To: Design
Subject: Kick-off, seeding hexacopter

Contract growers sow rice and cover crops on wet or small fields where a tractor does damage. They want a folding six-rotor aircraft that carries seed out, spreads it, and travels on a pickup between farms. We plan 20,000 a year. It is a mid-priced working machine: cost matters, but so does a lost day in the season.

**Seed**
- Hold 37 L and carry up to 40 kg, for dense coated seed and granules.
- Handle grains from 0.5 to 5 mm.
- Sow at least 30 kg a minute over a strip at least 4 m wide.

**Flight**
- Ready to fly without seed: 38.5 kg.
- Hover for 5 minutes with the full load.
- Total thrust at least 1.2 times the full weight, for gusts.

**Size and handling**
- Open, it must fit a 3.2 m square launch pad with the rotors turning.
- Folded, it must fit into 1.6 × 1.1 × 1.0 m (length, width, height).
- One person folds it, changes the battery and removes the seeding equipment without tools.
- Fully loaded and parked, it must not topple on a 15° bank.

**Spraying**
- Growers also spray with this aircraft. A liquid tank, a separate project, will take the place of the seeding equipment. Everything else needed for spraying stays on board while it sows, and must deliver at least 5 L/min.

**Environment**
- Outdoor work in dust, rain and fertiliser, with a hose rinse at the end of the day.

Processes and suppliers are open. Please report any target that you can't meet rather than designing round it quietly.

**Design reasoning**

**What the full load asks of each rotor**

The target mass and a full load make 38.5 + 40 = 78.5 kg, or 770 N. Each rotor carries 128 N in hover. The 1.2 reserve needs 154 N. I choose a bought outrunner set with a 100 × 18 mm stator and size the structure for 180 N a rotor.

Hover takes about 6.4 N m, against 7.4 N m rated. Torque follows thrust, so 180 N takes 6.4 × 180/128 = 9 N m, the motor's short-time peak. The drive is direct, since a reducer would add six gearboxes to maintain.

The propellers are 965 mm across. Motor positions of about ±943 by ±504 mm at the sides, and ±860 mm at nose and tail, leave some 43 mm between neighbouring discs. The blades are moulded in PA6-GF30 and rise by 1.2°, so that their outward pull offsets the bending from lift. They fold on shoulder screws.

**Where 37 litres can sit**

Slung under the frame, a 400 × 285 mm hopper needs 37,000,000/(400 × 285) = 325 mm of height above the spreader. The beams would then stand near 700 mm. I sink the hopper between two side beams instead. Their undersides are at 515 mm, and the hopper is filled from above.

The battery stands behind the hopper and the pumps in front, so they partly balance. The hopper is blow-moulded HDPE with a 2.5 mm wall. It rests on rubber pads between four stops, under two keepers.

**Arms that fold past each other**

Folded straight up, a side arm would reach 549 + 765 = 1,314 mm, over the height limit. Folded level, nose and tail tubes would both lie about 266 mm from the centre line and collide. I lean the hinge pins: the nose side arms swing back and up, the tail side arms forward and down, each through 106°. They snap into rubber-lined cradles. The end arms fold down.

At 180 N a side hinge sees 180 × 0.765 = 138 N m. The arm is a bought carbon tube, 42 mm with a 1.5 mm wall. Its bending stress is 66 MPa where it leaves the root. Inside the root, at the rivet holes, it would be 77 MPa if the tube carried the whole moment there, before any notch effect.

Each hinge has a 10 mm stainless pin in bronze bushes and a sprung hook opposite it. The hook is a 6° wedge. A thumb screw draws it tight and also bars it from opening. Fork, root and hook are die-cast A380 with reamed bores.

The fork's lugs are 9 mm thick. At 6 mm they would come to an estimated 150 MPa at peak thrust, against a yield of 160 MPa. The extra 3 mm lies on their inner sides, which brings their middles from 33.6 to 30.6 mm apart, so the stress is 150 × 6/9 × 33.6/30.6 = 110 MPa. This costs about 70 g for all six forks.

**A frame closed against the arms' pull**

A single casting would span both ends of the aircraft and need a very large machine. I use two A380 end frames, with tongues bolted into 60 × 30 × 2 mm beams of 6063-T6.

The nose rotors bend the beams by 180 × (2 × 0.505 + 0.860) = 337 N m at mid-length. Shared by two beams, each with about 5,030 mm³ of section modulus at the hole for the hopper's keeper, this gives 33 MPa, ignoring relief from the weight.

Each side arm pulls the underside of its 77 mm deep frame with 138/0.077 = 1.8 kN. A 2 mm sheet floor on sixteen M5 screws closes the casting to a box and takes this pull.

**From the throat to a 4 m strip**

A bar of drop tubes 4 m wide would overhang the launch pad. A spinning disc throws the strip from the centre line. It is 255 mm across and turns at 1,300 rpm, for a rim speed of 17 m/s.

Stages of 26:60 and 20:60 teeth bring the motor down from 9,000 rpm. Throwing 38 kg a minute takes about 0.63 × 17.4² = 190 W from a 285 W motor. Two more 20:60 stages turn a stirrer at 144 rpm. Its clutch slips at 3.5 N m, which limits the last mesh to 3.5/0.0375 = 93 N.

An acetal plate turns 43° over three windows totalling 26 cm². The servo's 1 N m peak becomes about 3 N m there, against an estimated drag of 1 N m. The stirrer's scrapers pass 5.9 mm above the plate, so a 5 mm grain fits under them.

**Spraying gear and legs**

Two pumps, a flow meter, eight valves and sixteen nozzles stay fitted. Lances carry the nozzles under all six arms. The nozzles are size 01, about 0.4 L/min each at 3 bar, or 6.4 L/min together.

The landing loops are bent 6061-T6 tube, 28 × 1.5 mm, with skids 524 mm apart. Four light braces tie the legs together and carry the radar.

**Power and leads**

I buy a 14-cell, 51.8 V, 29 Ah pack. Hover at 78 kg takes about 6 × 34 + 11 = 215 A. A power board in each end frame feeds three arms, and two AWG8 trunks carry about 57 A each along the beams.

Arm leads run inside the tubes, with the slack for folding coiled there. Hoses run outside in rubber clips. Each speed controller lies in a sealed pod under its motor, pressed through pads onto bars in the cast case.

**Processes for 20,000 aircraft**

- Frames, hinges, pods and motor housings are die-cast, with draft on their walls and stock only where they are machined.
- The blades, and most brackets and spreader parts, are injection-moulded. Seats that need accuracy are reamed afterwards.
- Floors and pump trays are stamped from 5052, beams and braces are sawn from stock, and seals are cut or moulded in EPDM.
- Motors' active parts, carbon tubes, pumps, valves, radar, cameras, aerials, bearings and battery are bought.

**Building and servicing**

Frames, beams, forks and legs go together first, then pumps and boards. Finished arms are pinned into their forks and connected. Floors, belly pans and covers close over the wiring. Hopper, spreader, braces and propellers follow, and the battery goes in last.

In the field, the spreader unplugs and hangs on three thumb screws, and the hopper is held by two more. The braces leave too little height for the spreader's stirrer to drop clear of the hopper's neck. So the spreader is unscrewed and lowered about 27 mm onto the brace hub, the hopper lifts out, and then the spreader slides out sideways.

**Check against the brief**

- *37 L:* not surely met. About 26 L in the upper part, 10 L in waist and funnel and 1 L in the mouth make 37 L only to the brim. The exact volume is to be taken from the model.
- *38.5 kg without seed:* missed. The pieces and wiring add up to an estimated 43 kg. Taking out these 4.5 kg, and what the changes below add, would mean dearer parts throughout: do you need 38.5 kg, or will a little over 43 kg do?
- *40 kg of seed:* missed in flight. The frame is sized for it, but take-off would be 83 kg. How far the hopper's walls bulge and creep under 392 N is to be worked out. At the 78 kg used for the wiring, about 35 kg remains for seed. For all 40 kg, the pack, boards, controllers and leads must be rated for 6 × 34 × (83/78)^1.5 + 11 = 235 A, which may make them heavier.
- *Thrust reserve:* met by calculation, 1,080/814 = 1.33 even at 83 kg.
- *5 minutes' hover:* to be tested. Using 80% of the pack gives 0.8 × 29/215 h = 6.5 minutes at 78 kg, and about 6 at 83 kg.
- *Grains of 0.5 to 5 mm, 30 kg a minute, 4 m strip:* 5 mm grains fit under the scrapers, and the 0.35 mm gap drawn over the gate holds back 0.5 mm ones. Whether the mouldings keep that gap is to be tested, as are rate and width. I expect 38 kg a minute.
- *Launch pad:* met, 2.85 × 2.69 m over the turning blades, against 3.2 m.
- *Folded size:* met, about 1.4 × 0.95 × 0.87 m including blades, against 1.6 × 1.1 × 1.0 m.
- *No tools:* met for folding, battery and seeding equipment, by thumb screws and hand latches. With the hopper empty, the heaviest lift in these jobs is the 10.1 kg battery.
- *15° bank:* met by calculation. With the centre of mass taken at 660 mm, it tips at atan(262/660), or nearly 22°.
- *5 L/min of spray:* to be tested.
- *Dust, rain, fertiliser and rinsing:* to be tested, with corrosion where stainless screws meet the castings. Electronics lie behind seals and grommets, but the motors are open for cooling and rely on varnish, sealed bearings and drains.
- *Cost:* not costed; it needs suppliers' prices.
- *Lost days:* not shown. The time to change a blade, a pump or an arm is to be measured.

The weak spots are these:
- The fork lugs' 110 MPa at peak thrust is an estimate that leaves out fatigue and casting flaws, and each fork carries an arm in flight. They are the first parts to load-test.
- The hopper's funnel slopes only 18°, so some seed stays on it, and some on the flat strips over the pads. A 35° floor would cost about 32 mm of height at the sides. It must be drawn, and the lost volume regained higher up, unless you can accept the leftover seed.
- Folded end arms hang by their weight, about 19 mm above the ground, and can swing on a truck bed. Each needs a catch or strap, which isn't in the model yet.
- No sensor confirms that an arm's hook is shut. Each hinge needs switches that keep the motors from starting until the arm is fully open, the hook has caught the fork and its thumb screw is home. Their places, their sealing and their leads to the speed controller are to be worked out.

The model that follows doesn't yet have the hinge switches, the end arms' catches, the steeper funnel or the higher power rating. The switches and the load test of the lugs hold up its release, since an arm could fold or break in flight. The power rating holds it up too, unless you accept about 35 kg of seed: until it is raised, take-off must stay within 78 kg.

design.py (build123d, millimetres) builds the pieces and their assembly, and ends with product, the parts list, where each made piece names the folder of its shop programs. Its other words: bodies: what moves as one, the first standing still; joins: how the copies of a body hold; joints: a tree, each at 0 in the pose drawn; stops: copies that meet at the end of a range; couples: gears, screws, belts and cables; springs: their two ends; order: each copy with the way it comes from, and how far; show: about six seconds of the product at work; limbs: a latch, tab or flap that bends as part of its piece; carries: the load of its use; yearly: how many are made in a year; spec: the ratings, loads, sizes and flows of such a product; drives: what moves each axis; tools: tool points with their payload; balances: it walks, flies, swims or balances; harnesses: wires and cables with their ends, holds and runs, cut to length. Part 1 of 4:

FILE: design.py
"""Folding six-rotor seeding aircraft with a 37 L hopper and a disc spreader. The nose is at +y."""

import math
from collections import defaultdict
from functools import cache

from build123d import *


X, Y, Z = Vector(1, 0, 0), Vector(0, 1, 0), Vector(0, 0, 1)
CUT = Mode.SUBTRACT
DRAFT, PIN_DRAFT, CORE_DRAFT = 1, 0.6, 2
SHUT_DRAFT = 3.5  # on edges where the halves of a mould shut on each other
COVE, RIB_COVE = 1.2, 0.6  # inside corners of mouldings: between walls, and at the roots of ribs
EDGE_BREAK = 0.25  # brushed onto the cut edges of large sheets
PILOT = 2.8  # for the 3.5 thread-forming screws
STOCK = 0.4  # left on cast faces that are machined
SEAL_T, SEAL_FITTED = 1.5, 1.2  # flat rubber, free and squeezed

# Rotor pattern and arms
SIDE_POD = (946, 505, 576)  # on the tube's axis, under the motor
END_POD = (0, 867, 678)
SIDE_SWEEP, SIDE_RISE, END_RISE = 16.5, 2, 14
SIDE_ARM, END_ARM = 765, 445  # from the hinge's face to the pod
NOSE_ROLL, TAIL_ROLL, TAIL_SKEW = 14, 5, 8  # the hinge pins lean, so that the side arms fold past each other
TUBE_D, TUBE_WALL = 42, 1.5
TUBE_SEAT, TUBE_SHORT = 6, 42  # the tube starts so far from the hinge's face, and ends so far before the motor
FOLD = 106

# Hinge: x along the arm, y toward the latch, z along the pin
HINGE, FORK_L, FORK_WALL, FORK_FLOOR, FORK_BOLTS, WIRE_WAY = 56, 30, 3.8, 5, 38, 30
PIN_Y, PIN_D, BUSH_D, LUG_R, LUG_T, LUG_Z = -42, 10, 12, 13.5, 6, 20  # seats for ISO 3547 bushes
FORK_LUG_T = 9  # the fork's lugs are thicker than the root's, toward the middle of the hinge
ROOT_GUSSET, FORK_GUSSET = 36, 31  # where the lugs run out: along the root, and across the fork's foot
PIN_GRIP = 2 * (LUG_Z + LUG_T) + 0.9
ROOT_L, ROOT_BLOCK, SOCKET_D, SOCKET_BORE, RIVET_X = 84, 54, 48.4, 42.2, 70
LATCH_Y, LATCH_X, CATCH_X, LATCH_PIN, LATCH_W, EAR_T = 36, 22, -7, 5, 18, 4
SPRING_X, SPRING_L, SPRING_FREE, SPRING_D, SPRING_WIRE, LATCH_UNDER, LATCH_END, LATCH_OPEN = 44.5, 17, 23, 12, 1.2, 41.5, 92, 14.5
HOOK_SLOPE, HOOK_TIP, LATCH_RESERVE = 6, 31.5, 5  # the hook is a wedge; its heel stops the latch so many degrees past the drawn place
HOOK_COVE, HEEL_COVE, WEB_COVE, LATCH_WEB = 2.4, 6, 3.8, 39  # the latch's inside corners, and the underside of the web between its heel and its pin
LATCH_CORES = [(4.5 + 7 * k, 44.5) for k in range(4)]  # cored holes along the middle of its back, where the casting is thickest
THUMB_L, THUMB_POINT, LOCK_BOSS, LOCK_TURNS = 28, 5, 50, 7  # thumb screws M6 with a dog point
SPRING_SEAT = LATCH_UNDER - SPRING_L

# Pod: x outward, origin on the tube's axis
POD_L, POD_W, POD_R, POD_X, POD_DEPTH, POD_WALL = 124, 112, 30, -2, 50, 2
SIDE_DECK, END_DECK, DECK_T, SLEEVE_END = 26, 30, 3, -100
POD_SCREWS = [(-48, -30), (-48, 30), (44, -27), (44, 27)]
SLEEVE_SCREWS, POD_RIVET_X, BUNG_L, BUNDLE_D = [(-90, -30), (-90, 30)], -76, 10, 10
ESC_BOARD, ESC_Z, ESC_SCREWS = (74, 84), -37, [(-34, -14), (-34, 14), (30, -24), (30, 24)]
BRIDGE_X, HEAT_BAR_X, HEAT_BAR, HEAT_GAP = (-1, 26.5), (0.5, 28.5), (10, 36), 0.8  # bars lead the bridge's heat into the case
FOOT_X, FOOT_SCREWS, AERIAL_X, VENT_X, LEAD_Z = 10, [(14, -21), (14, 21)], 46, -39, -29
LAMP_STRAP_X, LAMP_X, LANCE_X, STRAP_W, STRAP_SCREW = -122, -160, -202, 22, 29

# Motor: origin under its base
MOTOR_D, BELL_D, STATOR_D, STATOR_H, STATOR_Z, TOWER_D, TOWER_H = 112, 108, 100, 18, 14, 36, 35
TEETH, MAGNETS, SHAFT_D, BEARING_D, BEARING_W, BEARING_Z = 36, 42, 12, 28, 8, (3, 23)
MOTOR_BOLTS, CAP_Z, HUB_Z, HUB_BOLTS, SPIGOT_D = 42, 37, 47, 22, 16
PHASE_X, PHASE_PITCH, PHASE_D, PHASE_HOLE, PHASE_END, FAN_RIBS, AIR_INLETS = 40, 6.2, 5.3, 22, -5, 12, 8

# Propeller
PROP_D, PIVOT_X, PLATE_T, BLADE_T, BLADE_EYE, WASHER_T, BLADE_FOLD = 965, 38, 5.5, 9, 17, 1, 91
CLAMP_T, SHOULDER, SHOULDER_SINK, WASHER_FREE = 3, 16, 2, 1.4  # the screw's shoulder stands in the hub and takes the blade's pull
GATE_SINK = 0.7  # a gate's vestige stays under the faces that move past each other
CONING = 1.2  # the blade is moulded rising, so that its 1.4 kN of pull balance its 64 N of lift at the neck
BLADE = [  # from the pivot: place, width in plan, thickness, pitch angle, sweep
    (21, 31, 5.7, 0, 0), (33, 35, 6, 2.5, 0), (52, 44, 6.1, 11, -1), (80, 59, 6, 20, -3), (120, 72, 5.7, 23, -5), (170, 73, 5.3, 21, -5),
    (230, 66, 4.7, 17, -4), (290, 57, 4, 14, -3), (350, 47, 3.3, 12, -3), (400, 37, 2.7, 10.5, -4), (428, 28, 2.3, 10, -6), (PROP_D / 2 - PIVOT_X, 18, 2, 9.5, -9)]

# Lances
POST_D, POST_WALL, POST_GRIP, BAR_T = 20, 1, 24, 3
SIDE_DROP, END_DROP = 278, 210  # from the tube's axis, or from the pod's floor, to the top of the bar
SIDE_NOZZLES, END_NOZZLES, VALVE_Y, STEM_D = (-120, 193), (28, 75), 28, 12
SIDE_CLIPS, END_CLIPS = (-615, -385), (-335, -235)
HOSE_D, BARB_D, HOSE_Z, VALVE_H, SPLITTER_Z = 10, 7, 11, 72, 165

# Frame, given for the nose; the tail is turned half round
BEAM_X, BEAM_Z, BEAM_W, BEAM_H, BEAM_WALL, BEAM_END = 188, 545, 30, 60, 2, 197
FRAME_Z, DECK_Z, FRAME_WALL, FRAME_BACK, NECK_W, NECK_Y, FRONT_ANGLE = 517.1, 594, 2.4, 243, 70, 364, 71
TONGUE_W, TONGUE_END, TONGUE_TOP, TONGUE_R = BEAM_W - 2 * BEAM_WALL - 0.1, 137, BEAM_Z + BEAM_H / 2 - BEAM_WALL - 0.1, 8
SEAT_WALL, SEAT_HOLE = 6, 25  # behind the forks
FLOOR_T, FLANGE_W, RAMP_Y, RAMP = 2, 10, 378, 18  # the floor closes the frame to a box, and takes the pull of the arms' moments
FLOOR_SCREWS = [(s * x, y) for s in (-1, 1) for x, y in ((35, 251.5), (134, 251.5), (172, 238.5), (164, 324.5), (137, 333.5), (80, 353.5), (57, 361), (40, 370))]
LEG_Y, BEAM_BOLT_Y, BOLT_Z, PAD = 217, 172, (535, 563), 20
TRUNK_X, TRUNK_Z, TRUNK_HOLE = 158, 549, 20
POWER_BOARD, POWER_Y, POWER_Z, POWER_SCREWS = (128, 62), 291, 557, [(-34, 266), (34, 266), (-34, 296), (34, 296)]
FLIGHT_BOARD, FLIGHT_Y, FLIGHT_Z, FLIGHT_SCREWS = (116, 72), 300, 602, [(-53, 269), (53, 269), (-53, 331), (53, 331)]
FLIGHT_CASE, CASE_Y, CASE_EARS = (152, 96, 29), 295, [(-83, 266), (83, 266), (-83, 326), (83, 326)]
OUTLET_Z, AERIAL_Z = 607, 603
BELLY_SCREWS = [(-78, 251.5), (78, 251.5), (-110, 343), (110, 343)]
COVER_SCREWS = [(-150, 275), (150, 275), (-25, 354), (25, 354)]
RTK_X, RTK_Y, RTK_SCREW, DECK_HOLE, DECK_SLOT, LINER_T = 108, 282, 23, (66, 318), (14.4, 26.4, 6.7), 1.2
SOCKET_Y, SOCKET_POST, POST_FOOT, SOCKET_SCREW = 277, 14, 16, 41
PACK_PIVOT, PACK_LEDGE, PACK_OPEN = (302.5, 603), (308.5, 626), 13  # the battery's latch
TRAY_W, TRAY_D, TRAY_T, TRAY_Z, TRAY_EAR, TRAY_SCREW_Z = 330, 82, 3, 450, 108, (530, 572)
PUMP_X, PUMP_Y, PUMP_SCREW, PUMP_OUT, SUCTION_Z, PUMP_HOSE_Z = 102, -44, 35, (56, -42, 53), 64, 511.7
BOARD_T, POWER_T, BOARD_R = 1.6, 2, 3
VOLTS, ARM_AMPS, PHASE_AMPS, DISC_AMPS, PUMP_AMPS, FLIGHT_AMPS = 51.8, 34, 42, 6.3, 1.75, 11  # hovering at 78 kg, with every unit at its rating
TRUNK_AMPS = (3 * ARM_AMPS + FLIGHT_AMPS) / 2
OUTLETS = {  # of the flight board: place, lead's size, rail, amps
    "left pump": (-36, 4.2, "V_PUMP_L", PUMP_AMPS), "flow meter": (-20, 4.2, "V_METER", 0.02), "right pump": (-4, 4.2, "V_PUMP_R", PUMP_AMPS),
    "spreader": (15, 6.4, "V_SPREADER", DISC_AMPS + 0.2), "radar": (34, 4.2, "V_RADAR", 0.25)}
COMMAND_NETS = ["ROTOR_H", "ROTOR_L", "PACK_TX", "PACK_RX", *(f"PULSE{k}" for k in range(1, 7))]
CAMERA_NETS = ["SUPPLY", "GND", "RX_P", "RX_N", "TX_P", "TX_N"]

# Covers
COVER_CORNER, COVER_NOSE, COVER_Z, COVER_EAVE, COVER_TOP, COVER_WALL = (217, 344), (50, 386), 500, 608, 634, 2.2
NOSE_COVER_BACK, BELLY_Z, NOTCH_W, DOME_TOP = 168, 494, 100, 668
COVER_HOLE = 4.8  # ISO 273 coarse, for M4: it takes up the moulding's scatter between the screws
COWL_W, COWL_Y, COWL_TOP = 116, (322, 400), 640  # the raised cowl round the end arm
CAMERA_Y, CAMERA_SCREW, CAMERA_LEAD = 356, 20, (22, 338)
PLUG_HOLE, PLUG_COLLAR, DRAIN_D = 12, 3, 6  # the belly pan drains at its corners, and a collar keeps the water from the camera's plug
DRAINS = [(s * x, y) for s in (-1, 1) for x, y in ((206, 254), (206, 334), (48, 375))]
MANIFOLD, MANIFOLD_PITCH, MANIFOLD_REACH, MANIFOLD_EAR, MANIFOLD_T = (-42, 284, 505), 15, 22, -13, 2.4

# Landing gear
LEG_D, LEG_WALL, LEG_BEND, LEG_TOP, LEG_KNEE = 28, 1.5, 56, 580, 495
SKID_X, SKID_Y, FOOT_D, FOOT_L, FOOT_Y = 262, 393, 44, 48, 287
BRACE_D, BRACE_WALL, BRACE_Z, BRACE_GAP, HUB_R, HUB_DISC, HUB_T, RADAR_SCREW = 16, 1, 232, 20, 56, 80, 12, 25
RADAR_D, RADAR_H, CRADLE_T, CRADLE_R = 66, 96, 16, 26

# Battery and hopper
BATTERY_W, BATTERY_Y, BATTERY_Z, GUIDE_W, GUIDE_Z = 304, (-240, -130), (388, 630), 24, (450, 610)
HOPPER_W, HOPPER_Y, HOPPER_Z, HOPPER_R, HOPPER_WALL = 400, (-125, 160), (579, 833), 38, 2.5
WAIST_W, WAIST_Y, FUNNEL_Z, FUNNEL_SLOPE, NECK_D, NECK_Z = 300, (-112, 74), 402, 18, 128, 377.5
FLARE = [(516, WAIST_W / 2, *WAIST_Y), (558, WAIST_W / 2, WAIST_Y[0], 120), (584, 174, -121, 144)]  # height, half width, back, front: the waist opens to the shoulders at over 40 degrees
NECK_PLAY, NECK_SCREW_Z, NECK_SCREWS = 1.6, 391, (0, 180, 270)  # three thumb screws pass through the neck and carry the spreader
LEDGE_X, LEDGE_Z, KEEPER_Z, KEEPER_W, BRACKET_T = 188, 603, 560, 50, 3  # a keeper on each beam holds the hopper down by a ledge in its side
STOP_X, STOP_W, STOP_FOOT, STOP_H, STOP_SCREW = 177, 48, 31, 36, 22
MOUTH, LID_Z, LID_WALL, GROOVE_X, GROOVE_Z = (250, 180), (837, 862), 2.2, 41, (605, 748)
LID_CATCH, LID_BITE, LID_TAB_W = 6, 1.3, 24  # a tab between two slits at each end of the lid snaps under a lug of the mouth; 20 N frees it

# Spreader: origin on its deck
SPREADER_Z, SPREADER_WALL, CONE_R, CONE_H, DECK_R = 368, 2.5, 114, 63, 84
BAY, SHELF_Z, HOOD_Y, HOOD_H = (-86, 72, 140), 9.5, 75.5, 91  # bay: left, right, front
GUARD_D, GUARD_STEP, DISC_D, DISC_Z, VANES, VANE_H = 452, 315, 255, -90, 6, 11  # the vanes throw under the guard's rim
MODULE, WHEEL, PINION, MOTOR_PINION, SERVO_PINION, GATE_TEETH = 1.25, 60, 20, 26, 36, 124
WHEEL_W, PINION_W, CASE_R, CASE_H = 6, 7.6, 43, 35
IDLER_Y = MODULE * (WHEEL + PINION) / 2
DISC_MOTOR_Y = IDLER_Y + MODULE * (WHEEL + MOTOR_PINION) / 2
SERVO_R, SERVO_ANGLE, SERVO_Z, SERVO_SCREWS = MODULE * (GATE_TEETH + SERVO_PINION) / 2, 116, 18.1, [(-34.85, -5), (-34.85, 5), (14.65, -5), (14.65, 5)]
GATE_R, GATE_T, GATE_TURN, WINDOWS, WINDOW_R, WINDOW_ANGLE = 73, 3.4, 43, (-4, -90, -176), (45.5, 67), 41  # wide open: 38 kg of granules a minute
CASE_SCREWS = [(-45, 42), (45, 42), (0, 128), (-30.5, -33), (30.5, -33)]  # the last two stand behind the disc's spindle, between the windows
COLLAR_SCREWS = [(-61, -61), (61, -61)]
HOOD_SCREWS = [(-74, 69), (60, 69), (-30, 144)]
GUARD_SCREW_R, GUARD_SCREW_ANGLES = 117, (20, 160, 230, 310)
SPREADER_BOARD, SPREADER_BOARD_AT, SPREADER_BOARD_SCREWS = (42, 50), (44, 105, 15), [(-17, -21), (17, 21)]
SPINDLE_D, FLAT, SPINDLE_BEARING_Z, STIRRER_BEARING_Z, BOSS_D, BOSS_H = 8, 3, (-40, -60), (-2.5, 5), 22, 10
DISC_MOTOR_L, IDLER_BUSH, CLUTCH_D, CLUTCH_T = 88, (9, 6.03, 14), 34, 2


# ---------------------------------------------------------------- features


def tan(angle):
    return math.tan(math.radians(angle))


def polar(radius, angle):
    return radius * math.cos(math.radians(angle)), radius * math.sin(math.radians(angle))


def square(pitch):
    return [(a * pitch / 2, b * pitch / 2) for a in (-1, 1) for b in (-1, 1)]


def spot(place, *point):
    """A point of a placed piece, in the frame that it is placed in."""
    return (place * Pos(*point)).position


def heading(place, way):
    return spot(place, *way) - place.position


def facing(point, way):
    return Plane(Vector(point), z_dir=Vector(way)).location


def outline(points, plane=Plane.XY):
    """A face through corners (x, y) or (x, y, radius), anticlockwise."""
    corners = []
    for before, point, after in zip(points[-1:] + points[:-1], points, points[1:] + points[:1]):
        at = Vector(*point[:2])
        if len(point) < 3 or not point[2]:
            corners.append([at])
            continue
        a, b = (Vector(*before[:2]) - at).normalized(), (Vector(*after[:2]) - at).normalized()
        half = math.radians(a.get_angle(b)) / 2
        reach = point[2] / math.tan(half)
        corners.append([at + a * reach, at + (a + b).normalized() * point[2] * (1 / math.sin(half) - 1), at + b * reach])
    edges = []
    for corner, after in zip(corners, corners[1:] + corners[:1]):
        edges += [Edge.make_three_point_arc(*corner)] if len(corner) > 1 else []
        edges += [Edge.make_line(corner[-1], after[0])] if (corner[-1] - after[0]).length > 1e-6 else []
    return Face(Wire(edges)).moved(plane.location)


def oblong(w, h, r=0, at=(0, 0)):
    return [(at[0] + a * w / 2, at[1] + b * h / 2, r) for a, b in ((-1, -1), (1, -1), (1, 1), (-1, 1))]


def lofted(stages, plane=Plane.XY):
    """A solid with straight flanks through stages (height, corners)."""
    return Solid.make_loft([outline(points, plane.offset(z)).outer_wire() for z, points in stages], ruled=True)


def slab(w, h, r, z0, z1, draft=0, at=(0, 0), plane=Plane.XY):
    """A block of w x h at z0, which narrows by its draft toward z1."""
    less = abs(z1 - z0) * tan(draft)
    return lofted([(z0, oblong(w, h, r, at)), (z1, oblong(w - 2 * less, h - 2 * less, r and max(r - less, 0.3), at))], plane)


def grown(points, by):
    """The same corners, moved outward."""
    moved = []
    for before, point, after in zip(points[-1:] + points[:-1], points, points[1:] + points[:1]):
        at = Vector(*point[:2])
        a, b = (at - Vector(*before[:2])).normalized(), (Vector(*after[:2]) - at).normalized()
        to = at + (a + b).cross(Z) * (by / (1 + a.dot(b)))
        moved.append((to.X, to.Y, max(point[2] + math.copysign(1, a.cross(b).Z) * by, 0.2) if point[2:] and point[2] else 0))
    return moved


def prism(points, z0, z1, draft=0, plane=Plane.XY):
    """An outline at z0, which narrows by its draft toward z1."""
    if not draft:
        return Solid.extrude(outline(points, plane.offset(z0)), plane.z_dir * (z1 - z0))
    return lofted([(z0, points), (z1, grown(points, -abs(z1 - z0) * tan(draft)))], plane)


def parted(points, width, draft=DRAFT, plane=Plane.XY):
    """An outline that narrows to both sides of its parting plane."""
    side = grown(points, -width / 2 * tan(draft))
    return lofted([(-width / 2, side), (0, points), (width / 2, side)], plane)


def rod(at, way, d, length, draft=0):
    """A round boss, pin or hole, which narrows by its draft along its way."""
    plane = Plane(Vector(at), z_dir=Vector(way))
    return Solid.make_cone(d / 2, d / 2 - length * tan(draft), length, plane) if draft else Solid.make_cylinder(d / 2, length, plane)


def rods(places, d, z0, z1, draft=0):
    return [rod((x, y, z0), Z * (z1 - z0), d, abs(z1 - z0), draft) for x, y in places]


def turned(points):
    """Corners (radius, z), revolved about z."""
    return Solid.revolve(outline(points, Plane.XZ), 360, Axis.Z)


def ring(outer, inner, z0, z1):
    return turned([(inner / 2, z0), (outer / 2, z0), (outer / 2, z1), (inner / 2, z1)])


def around(shape, count, first=0):
    return [shape.rotate(Axis.Z, first + 360 * k / count) for k in range(count)]


def brushed(sheet, thickness):
    """Breaks both edges of a sheet's cut outline."""
    rim = [face for face in sheet.faces() if any(abs(e.length - thickness) < 0.001 for e in face.edges()) and not any(e.is_closed for e in face.edges())]
    chamfer([e for face in rim for e in face.edges() if abs(e.length - thickness) > 0.001], EDGE_BREAK)


def coved(piece, low, high=None, radius=COVE):
    """Rounds the inside corners that lie at that height, or between two heights."""
    normals = defaultdict(list)
    for face in piece.faces():
        for edge in face.edges():
            if all(low - 0.01 < (edge @ u).Z < (low if high is None else high) + 0.01 for u in (0, 0.5, 1)):
                normals[edge].append(face.normal_at(edge @ 0.5))
    fillet([edge for edge, n in normals.items() if n[0].get_angle(n[-1]) > 30 and piece.part.is_inside(edge @ 0.5 + (n[0] - n[-1]) / 10)], radius)


def hole(at, way, d, depth, **more):
    return dict(at=tuple(at), along=tuple(way), d=d, depth=depth, **more)


def tapped(at, way, d, length):
    return hole(at, way, {3: 2.5, 4: 3.3, 5: 4.2, 6: 5}[d], length + 2, tap=d, tap_depth=length)


def drilled(holes):
    """Cuts the holes that the jig drills, reams and taps."""
    tools = []
    for h in holes:
        r = h.get("ream", h["d"]) / 2
        thread = [(h["tap"] / 2, 0), (h["tap"] / 2, h["tap_depth"]), (r, h["tap_depth"])] if "tap" in h else [(r, 0)]
        tools.append(turned([(0, 0), *thread, (r, h["depth"]), (0, h["depth"] + 0.6 * r)]).moved(facing(h["at"], h["along"])))
    add(tools, mode=CUT)


def tooth(count, k):
    """Both involute flanks of tooth k, from root to tip and back, with backlash."""
    pitch = MODULE * count / 2
    base = pitch * math.cos(math.radians(20))
    roll = lambda r: math.degrees(math.tan(a := math.acos(min(base / r, 1))) - a)
    half = lambda r: 90 / count - math.degrees(0.06 / pitch) + roll(pitch) - roll(r)
    radii = [pitch - 1.25 * MODULE, max(base, pitch - 0.8 * MODULE), pitch + 0.1 * MODULE, pitch + MODULE]
    return [polar(r, 360 * k / count - half(r)) for r in radii] + [polar(r, 360 * k / count + half(r)) for r in radii[::-1]]


def toothed(count, z0, z1):
    edges = []
    for k in range(count):
        p = [Vector(*q, z0) for q in tooth(count, k) + tooth(count, k + 1)[:1]]
        edges += [Edge.make_line(*p[0:2]), Edge.make_three_point_arc(*p[1:4]), Edge.make_line(*p[3:5]), Edge.make_three_point_arc(*p[4:7]), Edge.make_line(*p[6:8]), Edge.make_line(*p[7:9])]
    return Solid.extrude(Face(Wire(edges)), Z * (z1 - z0))


def flatted(z0, z1, play=0):
    """The spindles' section where it carries torque."""
    return rod((0, 0, z0), Z, SPINDLE_D + 2 * play, z1 - z0) & slab(2 * (FLAT + play), 10, 0, z0 - 1, z1 + 1)


# ---------------------------------------------------------------- skeleton


class Arm:
    """Where an arm's hinge, tube, pod, motor and lance stand. spin: 1 turns anticlockwise, seen from above."""

    def __init__(self, name, sx, sy, roll, skew, spin, phase):
        self.name, self.side, self.end, self.roll, self.skew, self.spin, self.phase = name, sx, sy, roll, skew, spin, phase
        (x, y, z), rise, self.length = (SIDE_POD, SIDE_RISE, SIDE_ARM) if sx else (END_POD, END_RISE, END_ARM)
        self.pod = Pos(sx * x, sy * y, z) * Rot(0, 0, sy * (90 - sx * (90 - SIDE_SWEEP))) * Rot(0, -rise, 0)
        self.tube = self.pod * Pos(-self.length, 0, 0) * Rot(roll, 0, 0)
        self.hinge = self.tube * Rot(0, skew, 0)
        self.motor = self.pod * deck(0 if sx else rise)
        self.parked = spin * (90 - phase - 19 * sx * sy)  # the rotor's angle at which its blades fold along the arm
        self.stowed = {f"{name} blade 1": BLADE_FOLD - 1, f"{name} blade 2": 1 - BLADE_FOLD}
        self.lance = self.pod * (Pos(LANCE_X, 0, -SIDE_DROP) if sx else Pos(FOOT_X, 0, -POD_DEPTH) * Rot(0, rise, 0) * Pos(0, 0, -END_DROP))

    def crossing(self, y, fold=FOLD):
        """Where the folded tube's axis passes that y."""
        tube = self.hinge * Pos(0, PIN_Y, 0) * Rot(0, 0, -fold) * Pos(0, -PIN_Y, 0) * Rot(0, -self.skew, 0)
        way = heading(tube, X)
        return tube.position + way * ((y - tube.position.Y) / way.Y)


def deck(tilt):
    return Pos(0, 0, END_DECK if tilt else SIDE_DECK) * Rot(0, tilt, 0)


ARMS = NOSE, NOSE_LEFT, TAIL_LEFT, TAIL, TAIL_RIGHT, NOSE_RIGHT = [
    Arm("nose", 0, 1, 90, 0, 1, 20),
    Arm("nose left", -1, 1, 180 + NOSE_ROLL, 0, -1, 20),
    Arm("tail left", -1, -1, TAIL_ROLL, -TAIL_SKEW, 1, 30),
    Arm("tail", 0, -1, 90, 0, -1, 40),
    Arm("tail right", 1, -1, 180 - TAIL_ROLL, TAIL_SKEW, 1, 20),
    Arm("nose right", 1, 1, -NOSE_ROLL, 0, -1, -15),
]
ENDS = {1: Rot(0, 0, 0), -1: Rot(0, 0, 180)}
LEG_PATH = [(BEAM_X, LEG_Y, LEG_TOP), (BEAM_X, LEG_Y, LEG_KNEE), (SKID_X, SKID_Y, FOOT_D / 2)]
LEG_PATH += [(x, -y, z) for x, y, z in LEG_PATH[::-1]]
LEG_WAY = (Vector(LEG_PATH[1]) - Vector(LEG_PATH[2])).normalized()
BRACE_END = Vector(LEG_PATH[1]) - LEG_WAY * ((LEG_KNEE - BRACE_Z) / LEG_WAY.Z)
BRACE_WAY = (BRACE_END - Z * BRACE_Z).normalized()
BRACE_L = round((BRACE_END - Z * BRACE_Z).length - 2 * BRACE_GAP)


# ---------------------------------------------------------------- hinges


def cheeks(points, z, thick, plane):
    """A pair of lugs with that outline, thick at the plane's origin and drafted along its normal."""
    blank = prism(points, -HINGE, HINGE)
    return [blank & lofted([(d, oblong(200, thick - 2 * abs(d) * tan(DRAFT), at=(0, side * z))) for d in (-60, 0, 60)], plane) for side in (-1, 1)]


EAR_Z = (LATCH_W + EAR_T) / 2 + 0.3
FORK_HOLES = [hole((0, PIN_Y, 21), -Z, PIN_D - 0.2, 45, ream=PIN_D), hole((CATCH_X, LATCH_Y, 15), -Z, 4.8, 32, ream=LATCH_PIN - 0.02)]


def make_hinge_fork(raw=False):
    side, nose = HINGE / 2 - 2, LUG_R - 0.3
    with BuildPart() as fork:
        add(slab(HINGE, HINGE, 6, 0, -FORK_L, DRAFT, plane=Plane.YZ))
        add(cheeks([(-FORK_L, -side), (-FORK_L, -FORK_GUSSET), (-6, PIN_Y - LUG_R + 0.15, LUG_R), (0, PIN_Y - LUG_R), (LUG_R, PIN_Y - LUG_R + 0.3, nose),
                    (LUG_R, PIN_Y + LUG_R - 0.3, nose), (0, PIN_Y + LUG_R), (0, -side)], LUG_Z - 0.2 - FORK_LUG_T / 2, FORK_LUG_T, Plane.YZ))
        add(cheeks([(-26, side), (0, side), (0, LATCH_Y + 6), (CATCH_X - 3, LATCH_Y + 5.7, 5.5)], EAR_Z, EAR_T, Plane.YZ))
        add(slab(HINGE - 2 * FORK_WALL, HINGE - 2 * FORK_WALL, 4, 0, FORK_FLOOR - FORK_L, 1.5, plane=Plane.YZ), mode=CUT)
        add([rod((-FORK_L, y, z), X, d, FORK_FLOOR, -3) for y, z, d in [(0, 0, WIRE_WAY), *((*p, 5.4) for p in square(FORK_BOLTS))]], mode=CUT)
        if not raw:
            drilled(FORK_HOLES)
    return fork.part


def root_holes(skew):
    face = Rot(0, skew, 0)
    rivets = [hole((RIVET_X, 0, s * (SOCKET_D / 2 + 1)), -Z * s, 4.1, 7) for s in (-1, 1)]
    return [hole(spot(face, 0, PIN_Y, 28), heading(face, -Z), BUSH_D - 0.2, 59, ream=BUSH_D), hole(spot(face, LATCH_X, LATCH_Y, 15), heading(face, -Z), 4.8, 32, ream=LATCH_PIN - 0.02), *rivets]


def root_core():
    """The cored socket, before it is bored."""
    return rod((ROOT_L + 1, 0, 0), -X, SOCKET_BORE - 0.4, ROOT_L + 6, PIN_DRAFT)


def make_arm_root(skew=0, raw=False):
    side, tube = HINGE / 2, Rot(0, -skew, 0)
    socket = rod((2, 0, 0), X, SOCKET_D, ROOT_L - 2)
    pockets = [slab(13.5, 19.5, 2, s * side, s * 8, 3, at=(x, z), plane=Plane.XZ) for s in (-1, 1) for x in (11.5, 28, 44.5) for z in (-11.5, 11.5)]
    heel = Vector(0, -side - PIN_Y + 0.1).rotate(Axis.Z, FOLD) + Vector(-9, 0).rotate(Axis.Z, FOLD)  # meets the fork when folded
    wrap = heel.get_angle(Y) - math.degrees(math.acos(LUG_R / heel.length))  # the lug's round runs so far, then straight to the heel
    eye = [(0, 0), (0, PIN_Y + LUG_R), (-LUG_R * tan(wrap / 2), PIN_Y + LUG_R, LUG_R), (heel.X, PIN_Y + heel.Y), (6, PIN_Y - LUG_R, LUG_R), (ROOT_GUSSET, -side), (ROOT_GUSSET + 0.5, 0)]
    lugs, walls = (cheeks(points, LUG_Z + 0.15 + LUG_T / 2, thick - 2 * PIN_Y * tan(DRAFT), Plane.XZ) for points, thick in ((eye, LUG_T), (oblong(100, 116), LUG_T + 1.8)))
    with BuildPart() as root:
        add((parted(oblong(ROOT_BLOCK - 2, 52, at=(ROOT_BLOCK / 2 + 1, 0)), HINGE, plane=Plane.XZ) - pockets).moved(tube))
        add(socket.moved(tube))
        split(bisect_by=Plane.YZ)
        add(lofted([(y, [(0, -w), (t, -w), (t, w), (0, w)]) for y, w, t in ((-side, 26.5, 6), (0, 27, 6.5), (side, 26.5, 6))], Plane.XZ))
        add([lug & wall.moved(tube) for lug, wall in zip(lugs, walls)])  # on a skewed root the gussets thin out along the block's walls
        add(cheeks([(LATCH_X - 9, 15), (LATCH_X + 9, 15), (LATCH_X + 5.5, LATCH_Y + 6, 5.5), (LATCH_X - 5.5, LATCH_Y + 6, 5.5)], EAR_Z, EAR_T + 2 * LATCH_Y * tan(DRAFT), Plane.XZ))
        add(rod((SPRING_X, side, 0), -Y, SPRING_D + 4, 12, -3))
        add(rod((SPRING_X, SPRING_SEAT, 0), Y, SPRING_D + 0.5, 5, -5), mode=CUT)  # spring seat
        add(root.part.rotate(Axis.Y, skew), mode=Mode.REPLACE)  # the socket lies along x
        add(root_core(), mode=CUT)
        if not raw:
            add(turned([(0, TUBE_SEAT), (SOCKET_BORE / 2, TUBE_SEAT), (SOCKET_BORE / 2, ROOT_L - 0.5), (SOCKET_BORE / 2 + 0.5, ROOT_L), (0, ROOT_L)]).rotate(Axis.Y, 90), mode=CUT)
            drilled(root_holes(skew))
    return root.part


LATCH_HOLES = [hole((LATCH_X, LATCH_Y, LATCH_W / 2), -Z, 4.9, LATCH_W + 2, ream=LATCH_PIN + 0.05), tapped((SPRING_X, LOCK_BOSS, 0), -Y, 6, 11)]


def make_latch(raw=False):
    """Its spring snaps it over the fork's pin. The thumb screw in its tail then draws the wedge tight, and bars it from opening."""
    face, under = CATCH_X - LATCH_PIN / 2 / math.cos(math.radians(HOOK_SLOPE)), LATCH_UNDER
    wedge = [(face + (y - LATCH_Y) * tan(HOOK_SLOPE), y) for y in (HOOK_TIP, under)]
    heel = HINGE / 2 + (LATCH_X - 3) * tan(LATCH_RESERVE)
    with BuildPart() as latch:
        add(parted([(face - 10, 44, 1), (face - 2.6, HOOK_TIP, 0.8), wedge[0], (*wedge[1], HOOK_COVE), (1, under, HEEL_COVE), (3, heel), (6, heel),
                    (7.5, LATCH_WEB, WEB_COVE), (LATCH_X - 6.5, LATCH_WEB, WEB_COVE), (LATCH_X - 5, LATCH_Y - 5.5, 4.8),
                    (LATCH_X + 5, LATCH_Y - 5.5, 4.8), (LATCH_X + 7.5, under, 2), (58, under, 40), (LATCH_END, 40, 1), (LATCH_END, 43.5, 1), (58, 46, 10),
                    (SPRING_X + 6, LOCK_BOSS, 3), (CATCH_X - 1, LOCK_BOSS, 10), (face - 5, 48, 4)], LATCH_W, 1.5))
        add([rod((x, y, 0), Z * s, d, LATCH_W / 2, -CORE_DRAFT) for s in (-1, 1) for x, y, d in ((LATCH_X, LATCH_Y, 4.2), *((*at, 2.6) for at in LATCH_CORES))], mode=CUT)
        if not raw:
            drilled(LATCH_HOLES)
    return latch.part


PIN_R, PIN_GROOVE, PIN_END = (PIN_D - 0.05) / 2, (8, 1.05), -PIN_GRIP - 4
PIN_PROFILE = [(0, PIN_END), (PIN_R - 0.6, PIN_END), (PIN_R, PIN_END + 1), (PIN_R, 0), (7.5, 0), (7.5, 2.4), (6.9, 3), (0, 3)]


def make_hinge_pin():
    with BuildPart() as pin:
        revolve(outline(PIN_PROFILE, Plane.XZ), Axis.Z)
        add(ring(PIN_D + 1, PIN_GROOVE[0], -PIN_GRIP - PIN_GROOVE[1], -PIN_GRIP), mode=CUT)  # DIN 6799 8
    return pin.part


NUT_PLATE, NUT_PLATE_T = oblong(48, 48, 6), 5
NUT_PLATE_HOLES = [hole((x, y, NUT_PLATE_T), -Z, 4.2, 9, tap=5, tap_depth=7) for x, y in square(FORK_BOLTS)]


def make_nut_plate():
    with BuildPart() as plate:
        extrude(outline(NUT_PLATE), NUT_PLATE_T)
        Hole(WIRE_WAY / 2 + 1)
        drilled(NUT_PLATE_HOLES)
    return plate.part


def make_sleeve(outer, inner, length):
    """Bushes, washers, spacers, cut tubes, bearing rings and the fitted spring."""
    with BuildPart() as sleeve:
        with BuildSketch():
            Circle(outer / 2)
            Circle(inner / 2, mode=CUT)
        extrude(amount=length)
    return sleeve.part


def make_arm_tube(arm):
    """The rivet holes at its two ends set the motor's axis against the hinge's."""
    with BuildPart() as tube:
        with BuildSketch(Plane.YZ.offset(TUBE_SEAT)):
            Circle(TUBE_D / 2)
            Circle(TUBE_D / 2 - TUBE_WALL, mode=CUT)
        extrude(amount=arm.length - TUBE_SEAT - TUBE_SHORT)
        with Locations(Pos(RIVET_X, 0, 0), Pos(arm.length + POD_RIVET_X, 0, 0) * Rot(-arm.roll, 0, 0)):
            Hole(2.05)
    return tube.part


# ---------------------------------------------------------------- pods

POD_PLAN = oblong(POD_L, POD_W, POD_R, (POD_X, 0))
POD_GAP = SEAL_FITTED / 2  # the halves close on a gasket, so that the four screws beside the tube squeeze it
POD_INNER = POD_X - POD_L / 2
SLEEVE_EARS = oblong(14, 72, 5, (SLEEVE_SCREWS[0][0], 0))
LANCE_SCREWS = [(FOOT_X + x, y) for x, y in FOOT_SCREWS]


def tube_clamp(side):
    """Adds a pod half's sleeve, and cuts the tube's seat through sleeve, wall and rib."""
    reach = POD_INNER + POD_WALL + 0.2 - SLEEVE_END
    add(rod((SLEEVE_END - 1, 0, 0), X, SOCKET_D, reach + 1) & slab(2 * reach + 10, SOCKET_D - 0.2, 0, side * POD_GAP, side * 30, CORE_DRAFT, at=(SLEEVE_END + reach + 5, 0)))
    add(prism(SLEEVE_EARS, side * POD_GAP, 7.4 if side > 0 else -4, CORE_DRAFT))
    add(rod((SLEEVE_END - 1, 0, 0), X, TUBE_D, -TUBE_SHORT - SLEEVE_END + 2), mode=CUT)


def pod_rivet(side):
    return hole((POD_RIVET_X, 0, side * (SOCKET_D / 2 + 1)), -Z * side, 4.1, 7)


def mount_holes(tilt):
    top = deck(tilt)
    through = [hole(spot(top, x, y, 0), heading(top, -Z), d, DECK_T + 0.6) for x, y, d in [(PHASE_X, 0, PHASE_HOLE), *((*p, 4.5) for p in square(MOTOR_BOLTS))]]
    return through + [hole((x, y, POD_GAP), Z, 3.3, 12, tap=4, tap_depth=9.5) for x, y in POD_SCREWS + SLEEVE_SCREWS] + [pod_rivet(1)]


def make_motor_mount(tilt=0, raw=False):
    under = lambda depth: slab(300, 300, 0, -100, -depth).moved(deck(tilt))
    rib = slab(3, 60, 0, POD_GAP, 50, -DRAFT, at=(POD_SCREWS[0][0], 0))
    with BuildPart() as mount:
        add(prism(POD_PLAN, POD_GAP, 60, 1.5) & under(0))
        fillet(mount.faces().sort_by(Axis.Z)[-1].edges(), 3)
        add((prism(grown(POD_PLAN, -POD_WALL), POD_GAP, 60, CORE_DRAFT) & under(DECK_T)) - [rib, *rods(POD_SCREWS, 8, POD_GAP, 50, -DRAFT)], mode=CUT)
        tube_clamp(1)
        if raw:
            add(rods(POD_SCREWS, 3, POD_GAP, 8, CORE_DRAFT), mode=CUT)
        else:
            drilled(mount_holes(tilt))
    return mount.part


ESC_CASE_HOLES = [
    *[hole((x, y, ESC_Z), -Z, 2.5, 8, tap=3, tap_depth=6) for x, y in ESC_SCREWS],
    *[hole((x, y, -POD_DEPTH), Z, 3.3, 9, tap=4, tap_depth=7.5) for x, y in LANCE_SCREWS],
    *[hole((x, 0, -POD_DEPTH), Z, 6.5, 3) for x in (VENT_X, AERIAL_X)],  # a breather, and the aerial or a second breather
    pod_rivet(-1),
    hole((POD_INNER, 0, LEAD_Z), X, 8, 22),  # lamp and valve leads
]


def make_esc_case(raw=False):
    waist, floor = oblong(POD_L - 2, POD_W - 3, POD_R - 2, (POD_X, 0)), oblong(POD_L - 8, 80, 14, (POD_X, 0))
    inner = oblong(POD_L - 11.6, 77.6, 13, (POD_X, 0))
    with BuildPart() as case:
        skin = lofted([(-POD_GAP, POD_PLAN), (-20, waist), (-POD_DEPTH, floor)])
        add(skin.fillet(3, skin.faces().sort_by(Axis.Z)[0].edges()))
        room = lofted([(-POD_GAP, grown(POD_PLAN, -POD_WALL)), (-19.6, grown(waist, -POD_WALL)), (POD_WALL - POD_DEPTH, inner)])
        bosses = [*rods(POD_SCREWS, 12, -POD_GAP, -POD_DEPTH, -1.5), *rods(ESC_SCREWS, 6.5, ESC_Z, -POD_DEPTH, -3), *rods(LANCE_SCREWS, 7.5, ESC_Z - 1.6, -POD_DEPTH, -3)]
        bosses += [slab(*HEAT_BAR, 1, ESC_Z - HEAT_GAP, -POD_DEPTH, -CORE_DRAFT, at=(POD_X + x, 0)) for x in HEAT_BAR_X]
        add(room - [slab(3, 60, 0, -POD_GAP, -POD_DEPTH, -DRAFT, at=(POD_SCREWS[0][0], 0)), *bosses], mode=CUT)
        tube_clamp(-1)
        add(rods(POD_SCREWS, 8, -4, -POD_DEPTH, -1.5) + rods(POD_SCREWS + SLEEVE_SCREWS, 4.5, 0, -4, -3), mode=CUT)
        add([slab(4.5, HEAT_BAR[1] - 8, 1.5, ESC_Z - 4, -POD_DEPTH, -3, at=(POD_X + x, 0)) for x in HEAT_BAR_X], mode=CUT)
        if not raw:
            drilled(ESC_CASE_HOLES)
    return case.part


GASKET_SIDE = [(SLEEVE_END, -SOCKET_D / 2), (POD_INNER, -SOCKET_D / 2), POD_PLAN[0], POD_PLAN[1]]
GASKET_WINDOW = [(SLEEVE_END, -TUBE_D / 2), (-TUBE_SHORT, -TUBE_D / 2), (-TUBE_SHORT, -48, 4), (-30, -52, 10), (38, -52, 6), (38, -21, 3), (56, -21, 3)]
POD_GASKET = [*GASKET_SIDE, *((x, -y, *r) for x, y, *r in GASKET_SIDE[::-1] + GASKET_WINDOW), *GASKET_WINDOW[::-1]]


def make_pod_gasket():
    """Runs round the pod, and ends against the tube, which is bedded in sealant"""
    with BuildPart() as gasket:
        extrude(outline(POD_GASKET), SEAL_T, dir=Z)
        with Locations(*POD_SCREWS):
            Hole(2.1)
    return gasket.part


def make_lead_bush():
    """Seals the three motor leads into the pod's deck"""
    with BuildPart() as bush:
        add(rods([(0, 0)], PHASE_HOLE + 0.5, 0, DECK_T) + rods([(0, 0)], PHASE_HOLE + 4, -1.5, 0))
        add(rods([(0, k * PHASE_PITCH) for k in (-1, 0, 1)], PHASE_D - 0.4, -1.5, DECK_T), mode=CUT)
    return bush.part


def make_tube_bung():
    """Shuts the tube toward the pod, and grips the harness, which is sealed into it"""
    r, bore = TUBE_D / 2 - TUBE_WALL + 0.3, BUNDLE_D / 2
    with BuildPart() as bung:
        add(turned([(bore, 0), (r - 1, 0), (r, 1.5), (r, BUNG_L), (r - 2, BUNG_L), (r - 2.4, 2), (bore + 2.4, 2), (bore + 2, BUNG_L), (bore, BUNG_L)]))
    return bung.part


# ---------------------------------------------------------------- motors and propellers

BEARING_SEAT, JOURNAL = BEARING_D - 0.02, SHAFT_D - 0.02  # 6001-2RS C3: outer rings pressed, N7; the shaft slides in
SHAFT_CLIP = (11.5, 1.1)  # groove to DIN 471, 12
BEARING_TOP = BEARING_Z[1] + BEARING_W
BEARING_FOOT, CAP_FOOT = BEARING_Z[0] + BEARING_W, BEARING_TOP + 1  # the thrust goes through the lower bearing into the shoulder over it
BASE_HOLES = [hole((x, y, 0), Z, 3.3, 12, tap=4, tap_depth=10) for x, y in square(MOTOR_BOLTS)]


def air_inlets():
    """Gaps in the base's rim, down to its floor: air goes in, and water runs out."""
    floor = rod((0, 0, 0), Z, MOTOR_D - 3.6, 2.2, 5)  # ends in a land over the rim's chamfer
    return [gap - floor for gap in around(slab(11.6, 19.6, 0, 0, 11, -5, at=(MOTOR_D / 2 - 2, 0)), AIR_INLETS, 180 / AIR_INLETS)]


def make_motor_base(raw=False):
    r, tower, bore, low, high = MOTOR_D / 2, TOWER_D / 2, BEARING_SEAT / 2, BEARING_FOOT, BEARING_Z[1]
    cast = [(tower + 2, STATOR_Z + STOCK), (tower + 0.75, STATOR_Z + STOCK), (tower + 0.3, TOWER_H), (bore - 0.3, TOWER_H), (bore - 0.7, high + STOCK), (bore - 1.8, high + STOCK),
            (bore - 2, (low + high) / 2), (bore - 1.8, low - STOCK), (bore - 0.7, low - STOCK), (bore - 0.3, 0)]
    seats = [(tower + 2, STATOR_Z), (tower, STATOR_Z), (tower, TOWER_H - 0.5), (tower - 0.5, TOWER_H), (bore + 0.5, TOWER_H), (bore, TOWER_H - 0.5), (bore, high), (bore - 1.8, high),
             (bore - 2, (low + high) / 2), (bore - 1.8, low), (bore, low), (bore, 0.5), (bore + 0.5, 0)]
    with BuildPart() as base:
        add(turned([(r - 3, 0), (r, 3), (r - 0.5, 10), (r - 2.2, 10), (r - 3, 2.2, 2), (tower + 2.6, 2.2, 1.5), *(cast if raw else seats)]))
        add(air_inlets(), mode=CUT)
        add(rods(square(MOTOR_BOLTS), 9, 2, 8, 4))
        add(around(slab(35, 2.6, 0, 2, 6, 4, at=(36.5, 0)), 4, 45))  # ribs
        add(slab(9, 21, 4, 0, 3, -5, at=(PHASE_X, 0)), mode=CUT)  # phase leads
        if not raw:
            drilled(BASE_HOLES)
    return base.part


RING_BORE, CAP_STEP = BELL_D - 3, 33.5
CAP_HOLES = [hole((x, y, HUB_Z), -Z, 3.3, 13, tap=4, tap_depth=11.5) for x, y in square(HUB_BOLTS)]


def cap_windows():
    """The ribs throw the air that has passed the coils out of these."""
    return around(slab(7, 17, 2.5, CAP_Z, 42, -4, at=(44.5, 0)), FAN_RIBS)


def make_bell_cap(raw=False):
    r, step, bore = BELL_D / 2 + 1, RING_BORE / 2, SHAFT_D / 2
    seat = [(step + 0.3, CAP_STEP), (step + 0.5, CAP_Z - STOCK), (r, CAP_Z - STOCK)] if raw else [(step - 0.4, CAP_STEP), (step, CAP_STEP + 0.4), (step, CAP_Z), (r, CAP_Z)]
    top = HUB_Z + STOCK
    shaft = [(bore - 0.8, top), (bore - 0.25, CAP_FOOT), (8.4, CAP_FOOT)] if raw else [(bore, top), (bore, CAP_FOOT), (8.4, CAP_FOOT)]
    with BuildPart() as cap:
        add(turned([*shaft, (9, 43.5), (21, 43.5, 1), (27, 38.8, 3), (step - 2.6, 38, 1), (step - 2.2, CAP_STEP), *seat, (r - 0.15, 40, 1.5), (28.5, 41, 2), (22.5, top, 2)]))
        add(rods(square(HUB_BOLTS), 8, 37.5, 44, -3))
        add(around(slab(21, 1.6, 0, 36.5, 39.5, -4, at=(40, 0)), FAN_RIBS, 180 / FAN_RIBS))
        add(cap_windows(), mode=CUT)
        if not raw:
            add(rod((0, 0, HUB_Z), Z, BELL_D, 1), mode=CUT)  # the propeller's seat is faced square to the bore
            drilled(CAP_HOLES)
    return cap.part


SHAFT_PRESS = SHAFT_D + 0.04
SHAFT = [(0, 0.3), (SHAFT_D / 2 - 0.4, 0.3), (JOURNAL / 2, 0.7), (JOURNAL / 2, CAP_FOOT + 0.5), (SHAFT_PRESS / 2, CAP_FOOT + 1.5), (SHAFT_PRESS / 2, HUB_Z), (SPIGOT_D / 2, HUB_Z), (SPIGOT_D / 2, HUB_Z + 3), (0, HUB_Z + 3)]

def make_motor_shaft():
    with BuildPart() as shaft:
        revolve(outline(SHAFT, Plane.XZ), Axis.Z)
        add(ring(SHAFT_D + 1, SHAFT_CLIP[0], BEARING_Z[0] - SHAFT_CLIP[1], BEARING_Z[0]), mode=CUT)
    return shaft.part


def make_stator():
    top, r = STATOR_Z + STATOR_H, STATOR_D / 2
    with BuildPart() as stator:
        add(turned([(TOWER_D / 2 + 0.02, STATOR_Z), (20.5, STATOR_Z), (20.5, 21.5), (33, 21.5), (33, STATOR_Z), (37.5, STATOR_Z), (37.5, top), (33, top), (33, 24.5), (20.5, 24.5), (20.5, top), (TOWER_D / 2 + 0.02, top)]))
        add(around(rod((27, 0, STATOR_Z), Z, 10, STATOR_H), 8), mode=CUT)
        coil = slab(6, STATOR_H + 6, 2.8, 37.2, r - 2, at=(0, STATOR_Z + STATOR_H / 2), plane=Plane.YZ)
        shoe = slab(4, 7, 0, STATOR_Z, top, at=(r - 0.2, 0)) & rod((0, 0, 0), Z, STATOR_D, 40)
        add(around(coil + shoe, TEETH))
        add(rods([(PHASE_X, k * PHASE_PITCH) for k in (-1, 0, 1)], PHASE_D, PHASE_END, STATOR_Z - 1))  # its leads, as far as the pod
    return stator.part


def make_magnet_ring():
    with BuildPart() as rotor:
        add(ring(BELL_D, RING_BORE + 0.04, 11.5, CAP_Z))
        add(around(slab(2.4, 6.4, 0, STATOR_Z, STATOR_Z + STATOR_H, at=(STATOR_D / 2 + 1.7, 0)), MAGNETS))
    return rotor.part


CLAMP_PLAN = [(-PIVOT_X - 13, -10.5, 11), (0, -27, 40), (PIVOT_X + 13, -10.5, 11), (PIVOT_X + 13, 10.5, 11), (0, 27, 40), (-PIVOT_X - 13, 10.5, 11)]
PIVOTS = [(PIVOT_X, 0), (-PIVOT_X, 0)]
HUB_H = PLATE_T + BLADE_T + 2 * WASHER_T
HUB_HOLES = [hole((x, y, PLATE_T - SHOULDER_SINK), -Z, 5, 13, tap=6, tap_depth=11) for x, y in PIVOTS]


def make_propeller_hub(raw=False):
    stop = 2 * (PIVOT_X - BLADE_EYE) - 0.3  # the folded blades lie against this boss
    with BuildPart() as hub:
        add(prism(CLAMP_PLAN, 0, PLATE_T, 3))
        add(slab(stop, 36, 5, PLATE_T, HUB_H, 1.5))
        add(slab(stop - 6, 30, 3, HUB_H, PLATE_T - 1, 3) - [slab(15, 13, 4, HUB_H, 0, -3, at=(1.3 * x, 1.2 * y)) for x, y in square(HUB_BOLTS)], mode=CUT)
        add(rods(PIVOTS, 13, 0, -PLATE_T, 5))
        add(rods(PIVOTS, 8.17, PLATE_T, PLATE_T - SHOULDER_SINK, CORE_DRAFT), mode=CUT)
        add(rods(square(HUB_BOLTS), 4.3, 0, HUB_H, -1.5) + rods([(0, 0)], SPIGOT_D + 0.2, 0, PLATE_T, -CORE_DRAFT), mode=CUT)
        if raw:
            add(rods(PIVOTS, 4.5, PLATE_T, -PLATE_T, CORE_DRAFT), mode=CUT)
        else:
            drilled(HUB_HOLES)
    return hub.part


CLAMP_HOLES = [*((p, 8.2) for p in PIVOTS), *((p, 4.5) for p in square(HUB_BOLTS))]


def make_blade_clamp():
    with BuildPart() as clamp:
        extrude(outline(CLAMP_PLAN), CLAMP_T)
        for at, d in CLAMP_HOLES:
            with Locations(at):
                Hole(d / 2)
    return clamp.part


def aerofoil(row, side, spin):
    """Points from the leading to the trailing edge: side 1 is the back, -1 the face, 0 the camber line."""
    x, width, thick, pitch, sweep = row
    points = []
    for u, full in ((0, 0), (0.04, 0.42), (0.14, 0.8), (0.33, 1), (0.55, 0.86), (0.78, 0.5), (1, 0)):
        y = width * (0.5 - u)
        camber = width * u * (1 - u) * min(pitch, 10) / 70
        points.append(Vector(x, spin * (y + sweep), (x - BLADE[0][0]) * tan(CONING) + y * tan(pitch) + camber + side * (0.45 + (thick / 2 - 0.45) * full)))
    return points


def blade_curve(row, side, spin):
    return Edge.make_spline(aerofoil(row, side, spin), parameters=[0, 0.07, 0.18, 0.36, 0.57, 0.79, 1])


def make_blade(spin):
    sections = []
    for row in BLADE:
        back, face = blade_curve(row, 1, spin), blade_curve(row, -1, spin)
        sections.append(Wire([back, Edge.make_line(back @ 1, face @ 1), face, Edge.make_line(face @ 0, back @ 0)]))
    eye = [(-BLADE_EYE, -BLADE_EYE, BLADE_EYE - 0.1), (24, -BLADE_EYE, 1.5), (24, BLADE_EYE, 1.5), (-BLADE_EYE, BLADE_EYE, BLADE_EYE - 0.1)]
    with BuildPart() as blade:
        add(parted(eye, BLADE_T))
        add(parted(oblong(2 * GATE_SINK, BLADE_EYE, at=(-BLADE_EYE, 0)), BLADE_T, -DRAFT), mode=CUT)  # flat for the gate
        add(Solid.make_loft(sections))
        add([prism(grown(eye, -3.6), s * 2, s * BLADE_T / 2, -3) - rod((0, 0, s * 2), Z * s, 16, BLADE_T, 3) for s in (-1, 1)], mode=CUT)
        Hole(4.1)
    return blade.part


# ---------------------------------------------------------------- lamps and lances

STRAP_GAP, STRAP_EAR, STRAP_SEAT = 0.5, 4, 5.5
STRAP_SCREWS = [(0, -STRAP_SCREW), (0, STRAP_SCREW)]


def half_collar(width, side):
    """Half a collar on the arm's tube, with its two ears."""
    plan = slab(width, TUBE_D + 5.8, 0, side * STRAP_GAP, side * 30, DRAFT)
    add([rod((-width, 0, 0), X, TUBE_D + 6, 2 * width) & plan, slab(14, 2 * STRAP_SCREW + 12, 5, side * STRAP_GAP, side * STRAP_EAR, DRAFT)])


def make_tube_strap():
    with BuildPart() as strap:
        half_collar(STRAP_W, 1)
        add(rods(STRAP_SCREWS, 8, STRAP_EAR, STRAP_SEAT, 3))
        add([rod((-STRAP_W, 0, 0), X, TUBE_D, 2 * STRAP_W), *rods(STRAP_SCREWS, 3.8, 0, STRAP_SEAT, -DRAFT)], mode=CUT)
    return strap.part


SADDLE_SEAT = -TUBE_D / 2 - 3


def make_lance_saddle():
    with BuildPart() as saddle:
        half_collar(30, -1)
        add([*rods(STRAP_SCREWS, 8, -STRAP_EAR, -11, DRAFT), rod((0, 0, -15), -Z, POST_D + 6.5, POST_GRIP - SADDLE_SEAT - 15, DRAFT)])
        coved(saddle, SADDLE_SEAT, -15)
        add([rod((-30, 0, 0), X, TUBE_D, 60), rod((0, 0, SADDLE_SEAT), -Z, POST_D + 0.05, POST_GRIP, -PIN_DRAFT), *rods(STRAP_SCREWS, PILOT + 0.1, 0, -11, PIN_DRAFT)], mode=CUT)
        coved(saddle, SADDLE_SEAT)
    return saddle.part


TONGUE_Z, LAMP_LEAD = -40, 9
LAMP_BRACKET_HOLES = [*[hole((x, y, 0), -Z, PILOT, 11) for x, y in STRAP_SCREWS], *[hole((LAMP_X - LAMP_STRAP_X + x, 0, TONGUE_Z - 1), Z, 4.5, 6) for x in (0, LAMP_LEAD)]]
LAMP_SEAT = Pos(0, 0, TONGUE_Z) * Rot(0, PIN_DRAFT, 0) * Pos(LAMP_X - LAMP_STRAP_X, 0, 0)


def make_lamp_bracket(raw=False):
    """A saddle with a trough that carries the lamp and hides its lead."""
    ear = STRAP_SCREW + 5
    with BuildPart() as bracket:
        add(parted([(-ear, -STRAP_GAP), (-ear, -7.1, 1), (ear, -7.1, 1), (ear, -STRAP_GAP)], 14, PIN_DRAFT, Plane.YZ))
        add([rod((0, 0, 0), X * s, TUBE_D + 6, STRAP_W / 2, CORE_DRAFT) & parted(oblong(60, 30, at=(0, -15 - STRAP_GAP)), 30, PIN_DRAFT, Plane.YZ) for s in (-1, 1)])
        add([parted(oblong(3, 12, at=(s * 13.3, -23)), STRAP_W - 2, PIN_DRAFT, Plane.YZ) for s in (-1, 1)])
        add(parted([(-15, -28), (-15, TONGUE_Z, 4), (15, TONGUE_Z, 4), (15, -28), (11.6, -28), (11.6, TONGUE_Z + 3.4, 1), (-11.6, TONGUE_Z + 3.4, 1), (-11.6, -28)], 108, PIN_DRAFT, Plane.YZ))
        add([rod((0, 0, 0), X * s, TUBE_D, STRAP_W, -DRAFT) for s in (-1, 1)], mode=CUT)
        if not raw:
            drilled(LAMP_BRACKET_HOLES)
    return bracket.part


def post_socket(bar):
    add(rod((0, 0, 0), Z, POST_D + 6.5, POST_GRIP, PIN_DRAFT))
    add(rod((0, 0, 0), Z, POST_D + 0.05, POST_GRIP, -PIN_DRAFT), mode=CUT)
    coved(bar, 0)


def make_side_bar():
    inner, outer = SIDE_NOZZLES
    middle, span = (inner + outer) / 2, outer - inner
    with BuildPart() as bar:
        add([slab(span + 24, 24, 11.5, 0, -BAR_T, DRAFT, at=(middle, 0)), slab(30, 2 * VALVE_Y + 26, 13, 0, -BAR_T, DRAFT)])
        add(lofted([(-BAR_T, oblong(span - 42, 22, 4, (middle, 0))), (-15, oblong(span - 70, 21, 4, (middle, 0)))]))
        coved(bar, -BAR_T, radius=RIB_COVE)
        add(lofted([(-BAR_T, oblong(span - 77, 16, 2, (middle, 0))), (-15, oblong(span - 76, 16.6, 2, (middle, 0)))]) - [slab(2, 30, 0, -BAR_T, -13, DRAFT, at=(x, 0)) for x in range(-50, 150, 45)], mode=CUT)
        coved(bar, -BAR_T)
        add([slab(16, 16.6, 1, 0, -10, CORE_DRAFT, at=(middle + s * (span / 2 - 28), 0)) & slab(span - 45, 80, 0, 0, -10, 47, at=(middle, 0)) for s in (-1, 1)], mode=CUT)
        post_socket(bar)
        add(rods([(x, 0) for x in SIDE_NOZZLES], STEM_D + 0.4, 0, -BAR_T, -DRAFT) + rods([(0, -VALVE_Y), (0, VALVE_Y)], 4.5, 0, -BAR_T, -DRAFT), mode=CUT)
    return bar.part


END_NOZZLE_PLACES = [(a * END_NOZZLES[0], b * END_NOZZLES[1]) for b in (1, -1) for a in (-1, 1)]


def make_end_bar():
    x, y = END_NOZZLES
    with BuildPart() as bar:
        add([slab(30, 2 * y, 0, 0, -BAR_T, DRAFT), *[slab(2 * x + 24, 24, 11.5, 0, -BAR_T, DRAFT, at=(0, s * y)) for s in (-1, 1)]])
        add(slab(18, 2 * y + 10, 4, -BAR_T, -13, DRAFT))
        add(slab(13, 2 * y + 5, 1.5, -BAR_T, -13, -DRAFT), mode=CUT)
        coved(bar, -BAR_T)
        post_socket(bar)
        add(rods(END_NOZZLE_PLACES, STEM_D + 0.4, 0, -BAR_T, -DRAFT), mode=CUT)
    return bar.part


FOOT_T, FOOT_SEAT, FOOT_LEAN = 4, -6, Rot(0, -END_RISE, 0)
LANCE_FOOT_HOLES = [hole(spot(FOOT_LEAN, x, y, 0), heading(FOOT_LEAN, -Z), 4.5, FOOT_T + 1) for x, y in FOOT_SCREWS]  # a driver passes outboard of the splitter


def make_lance_foot(raw=False):
    """Holds an end arm's post upright under its sloping pod."""
    with BuildPart() as foot:
        add(slab(37, 2 * FOOT_SCREWS[1][1] + 14, 7, 0, -FOOT_T, END_RISE + 2, at=(3.5, 0)).moved(FOOT_LEAN))
        add(rod((0, 0, 5), -Z, POST_D + 6.5, POST_GRIP - FOOT_SEAT + 5, PIN_DRAFT) & slab(80, 80, 0, -1, -60).moved(FOOT_LEAN))
        coved(foot, -2 * FOOT_T, 0)
        add([rod((0, 0, FOOT_SEAT), -Z, POST_D + 0.05, POST_GRIP, -PIN_DRAFT), rod((0, 0, FOOT_SEAT), Z, POST_D - 2.4, 12, -DRAFT)], mode=CUT)
        if not raw:
            drilled(LANCE_FOOT_HOLES)
    return foot.part


CLIP_EYE, CLIP_W = TUBE_D / 2 + HOSE_D / 2 + 4, 8
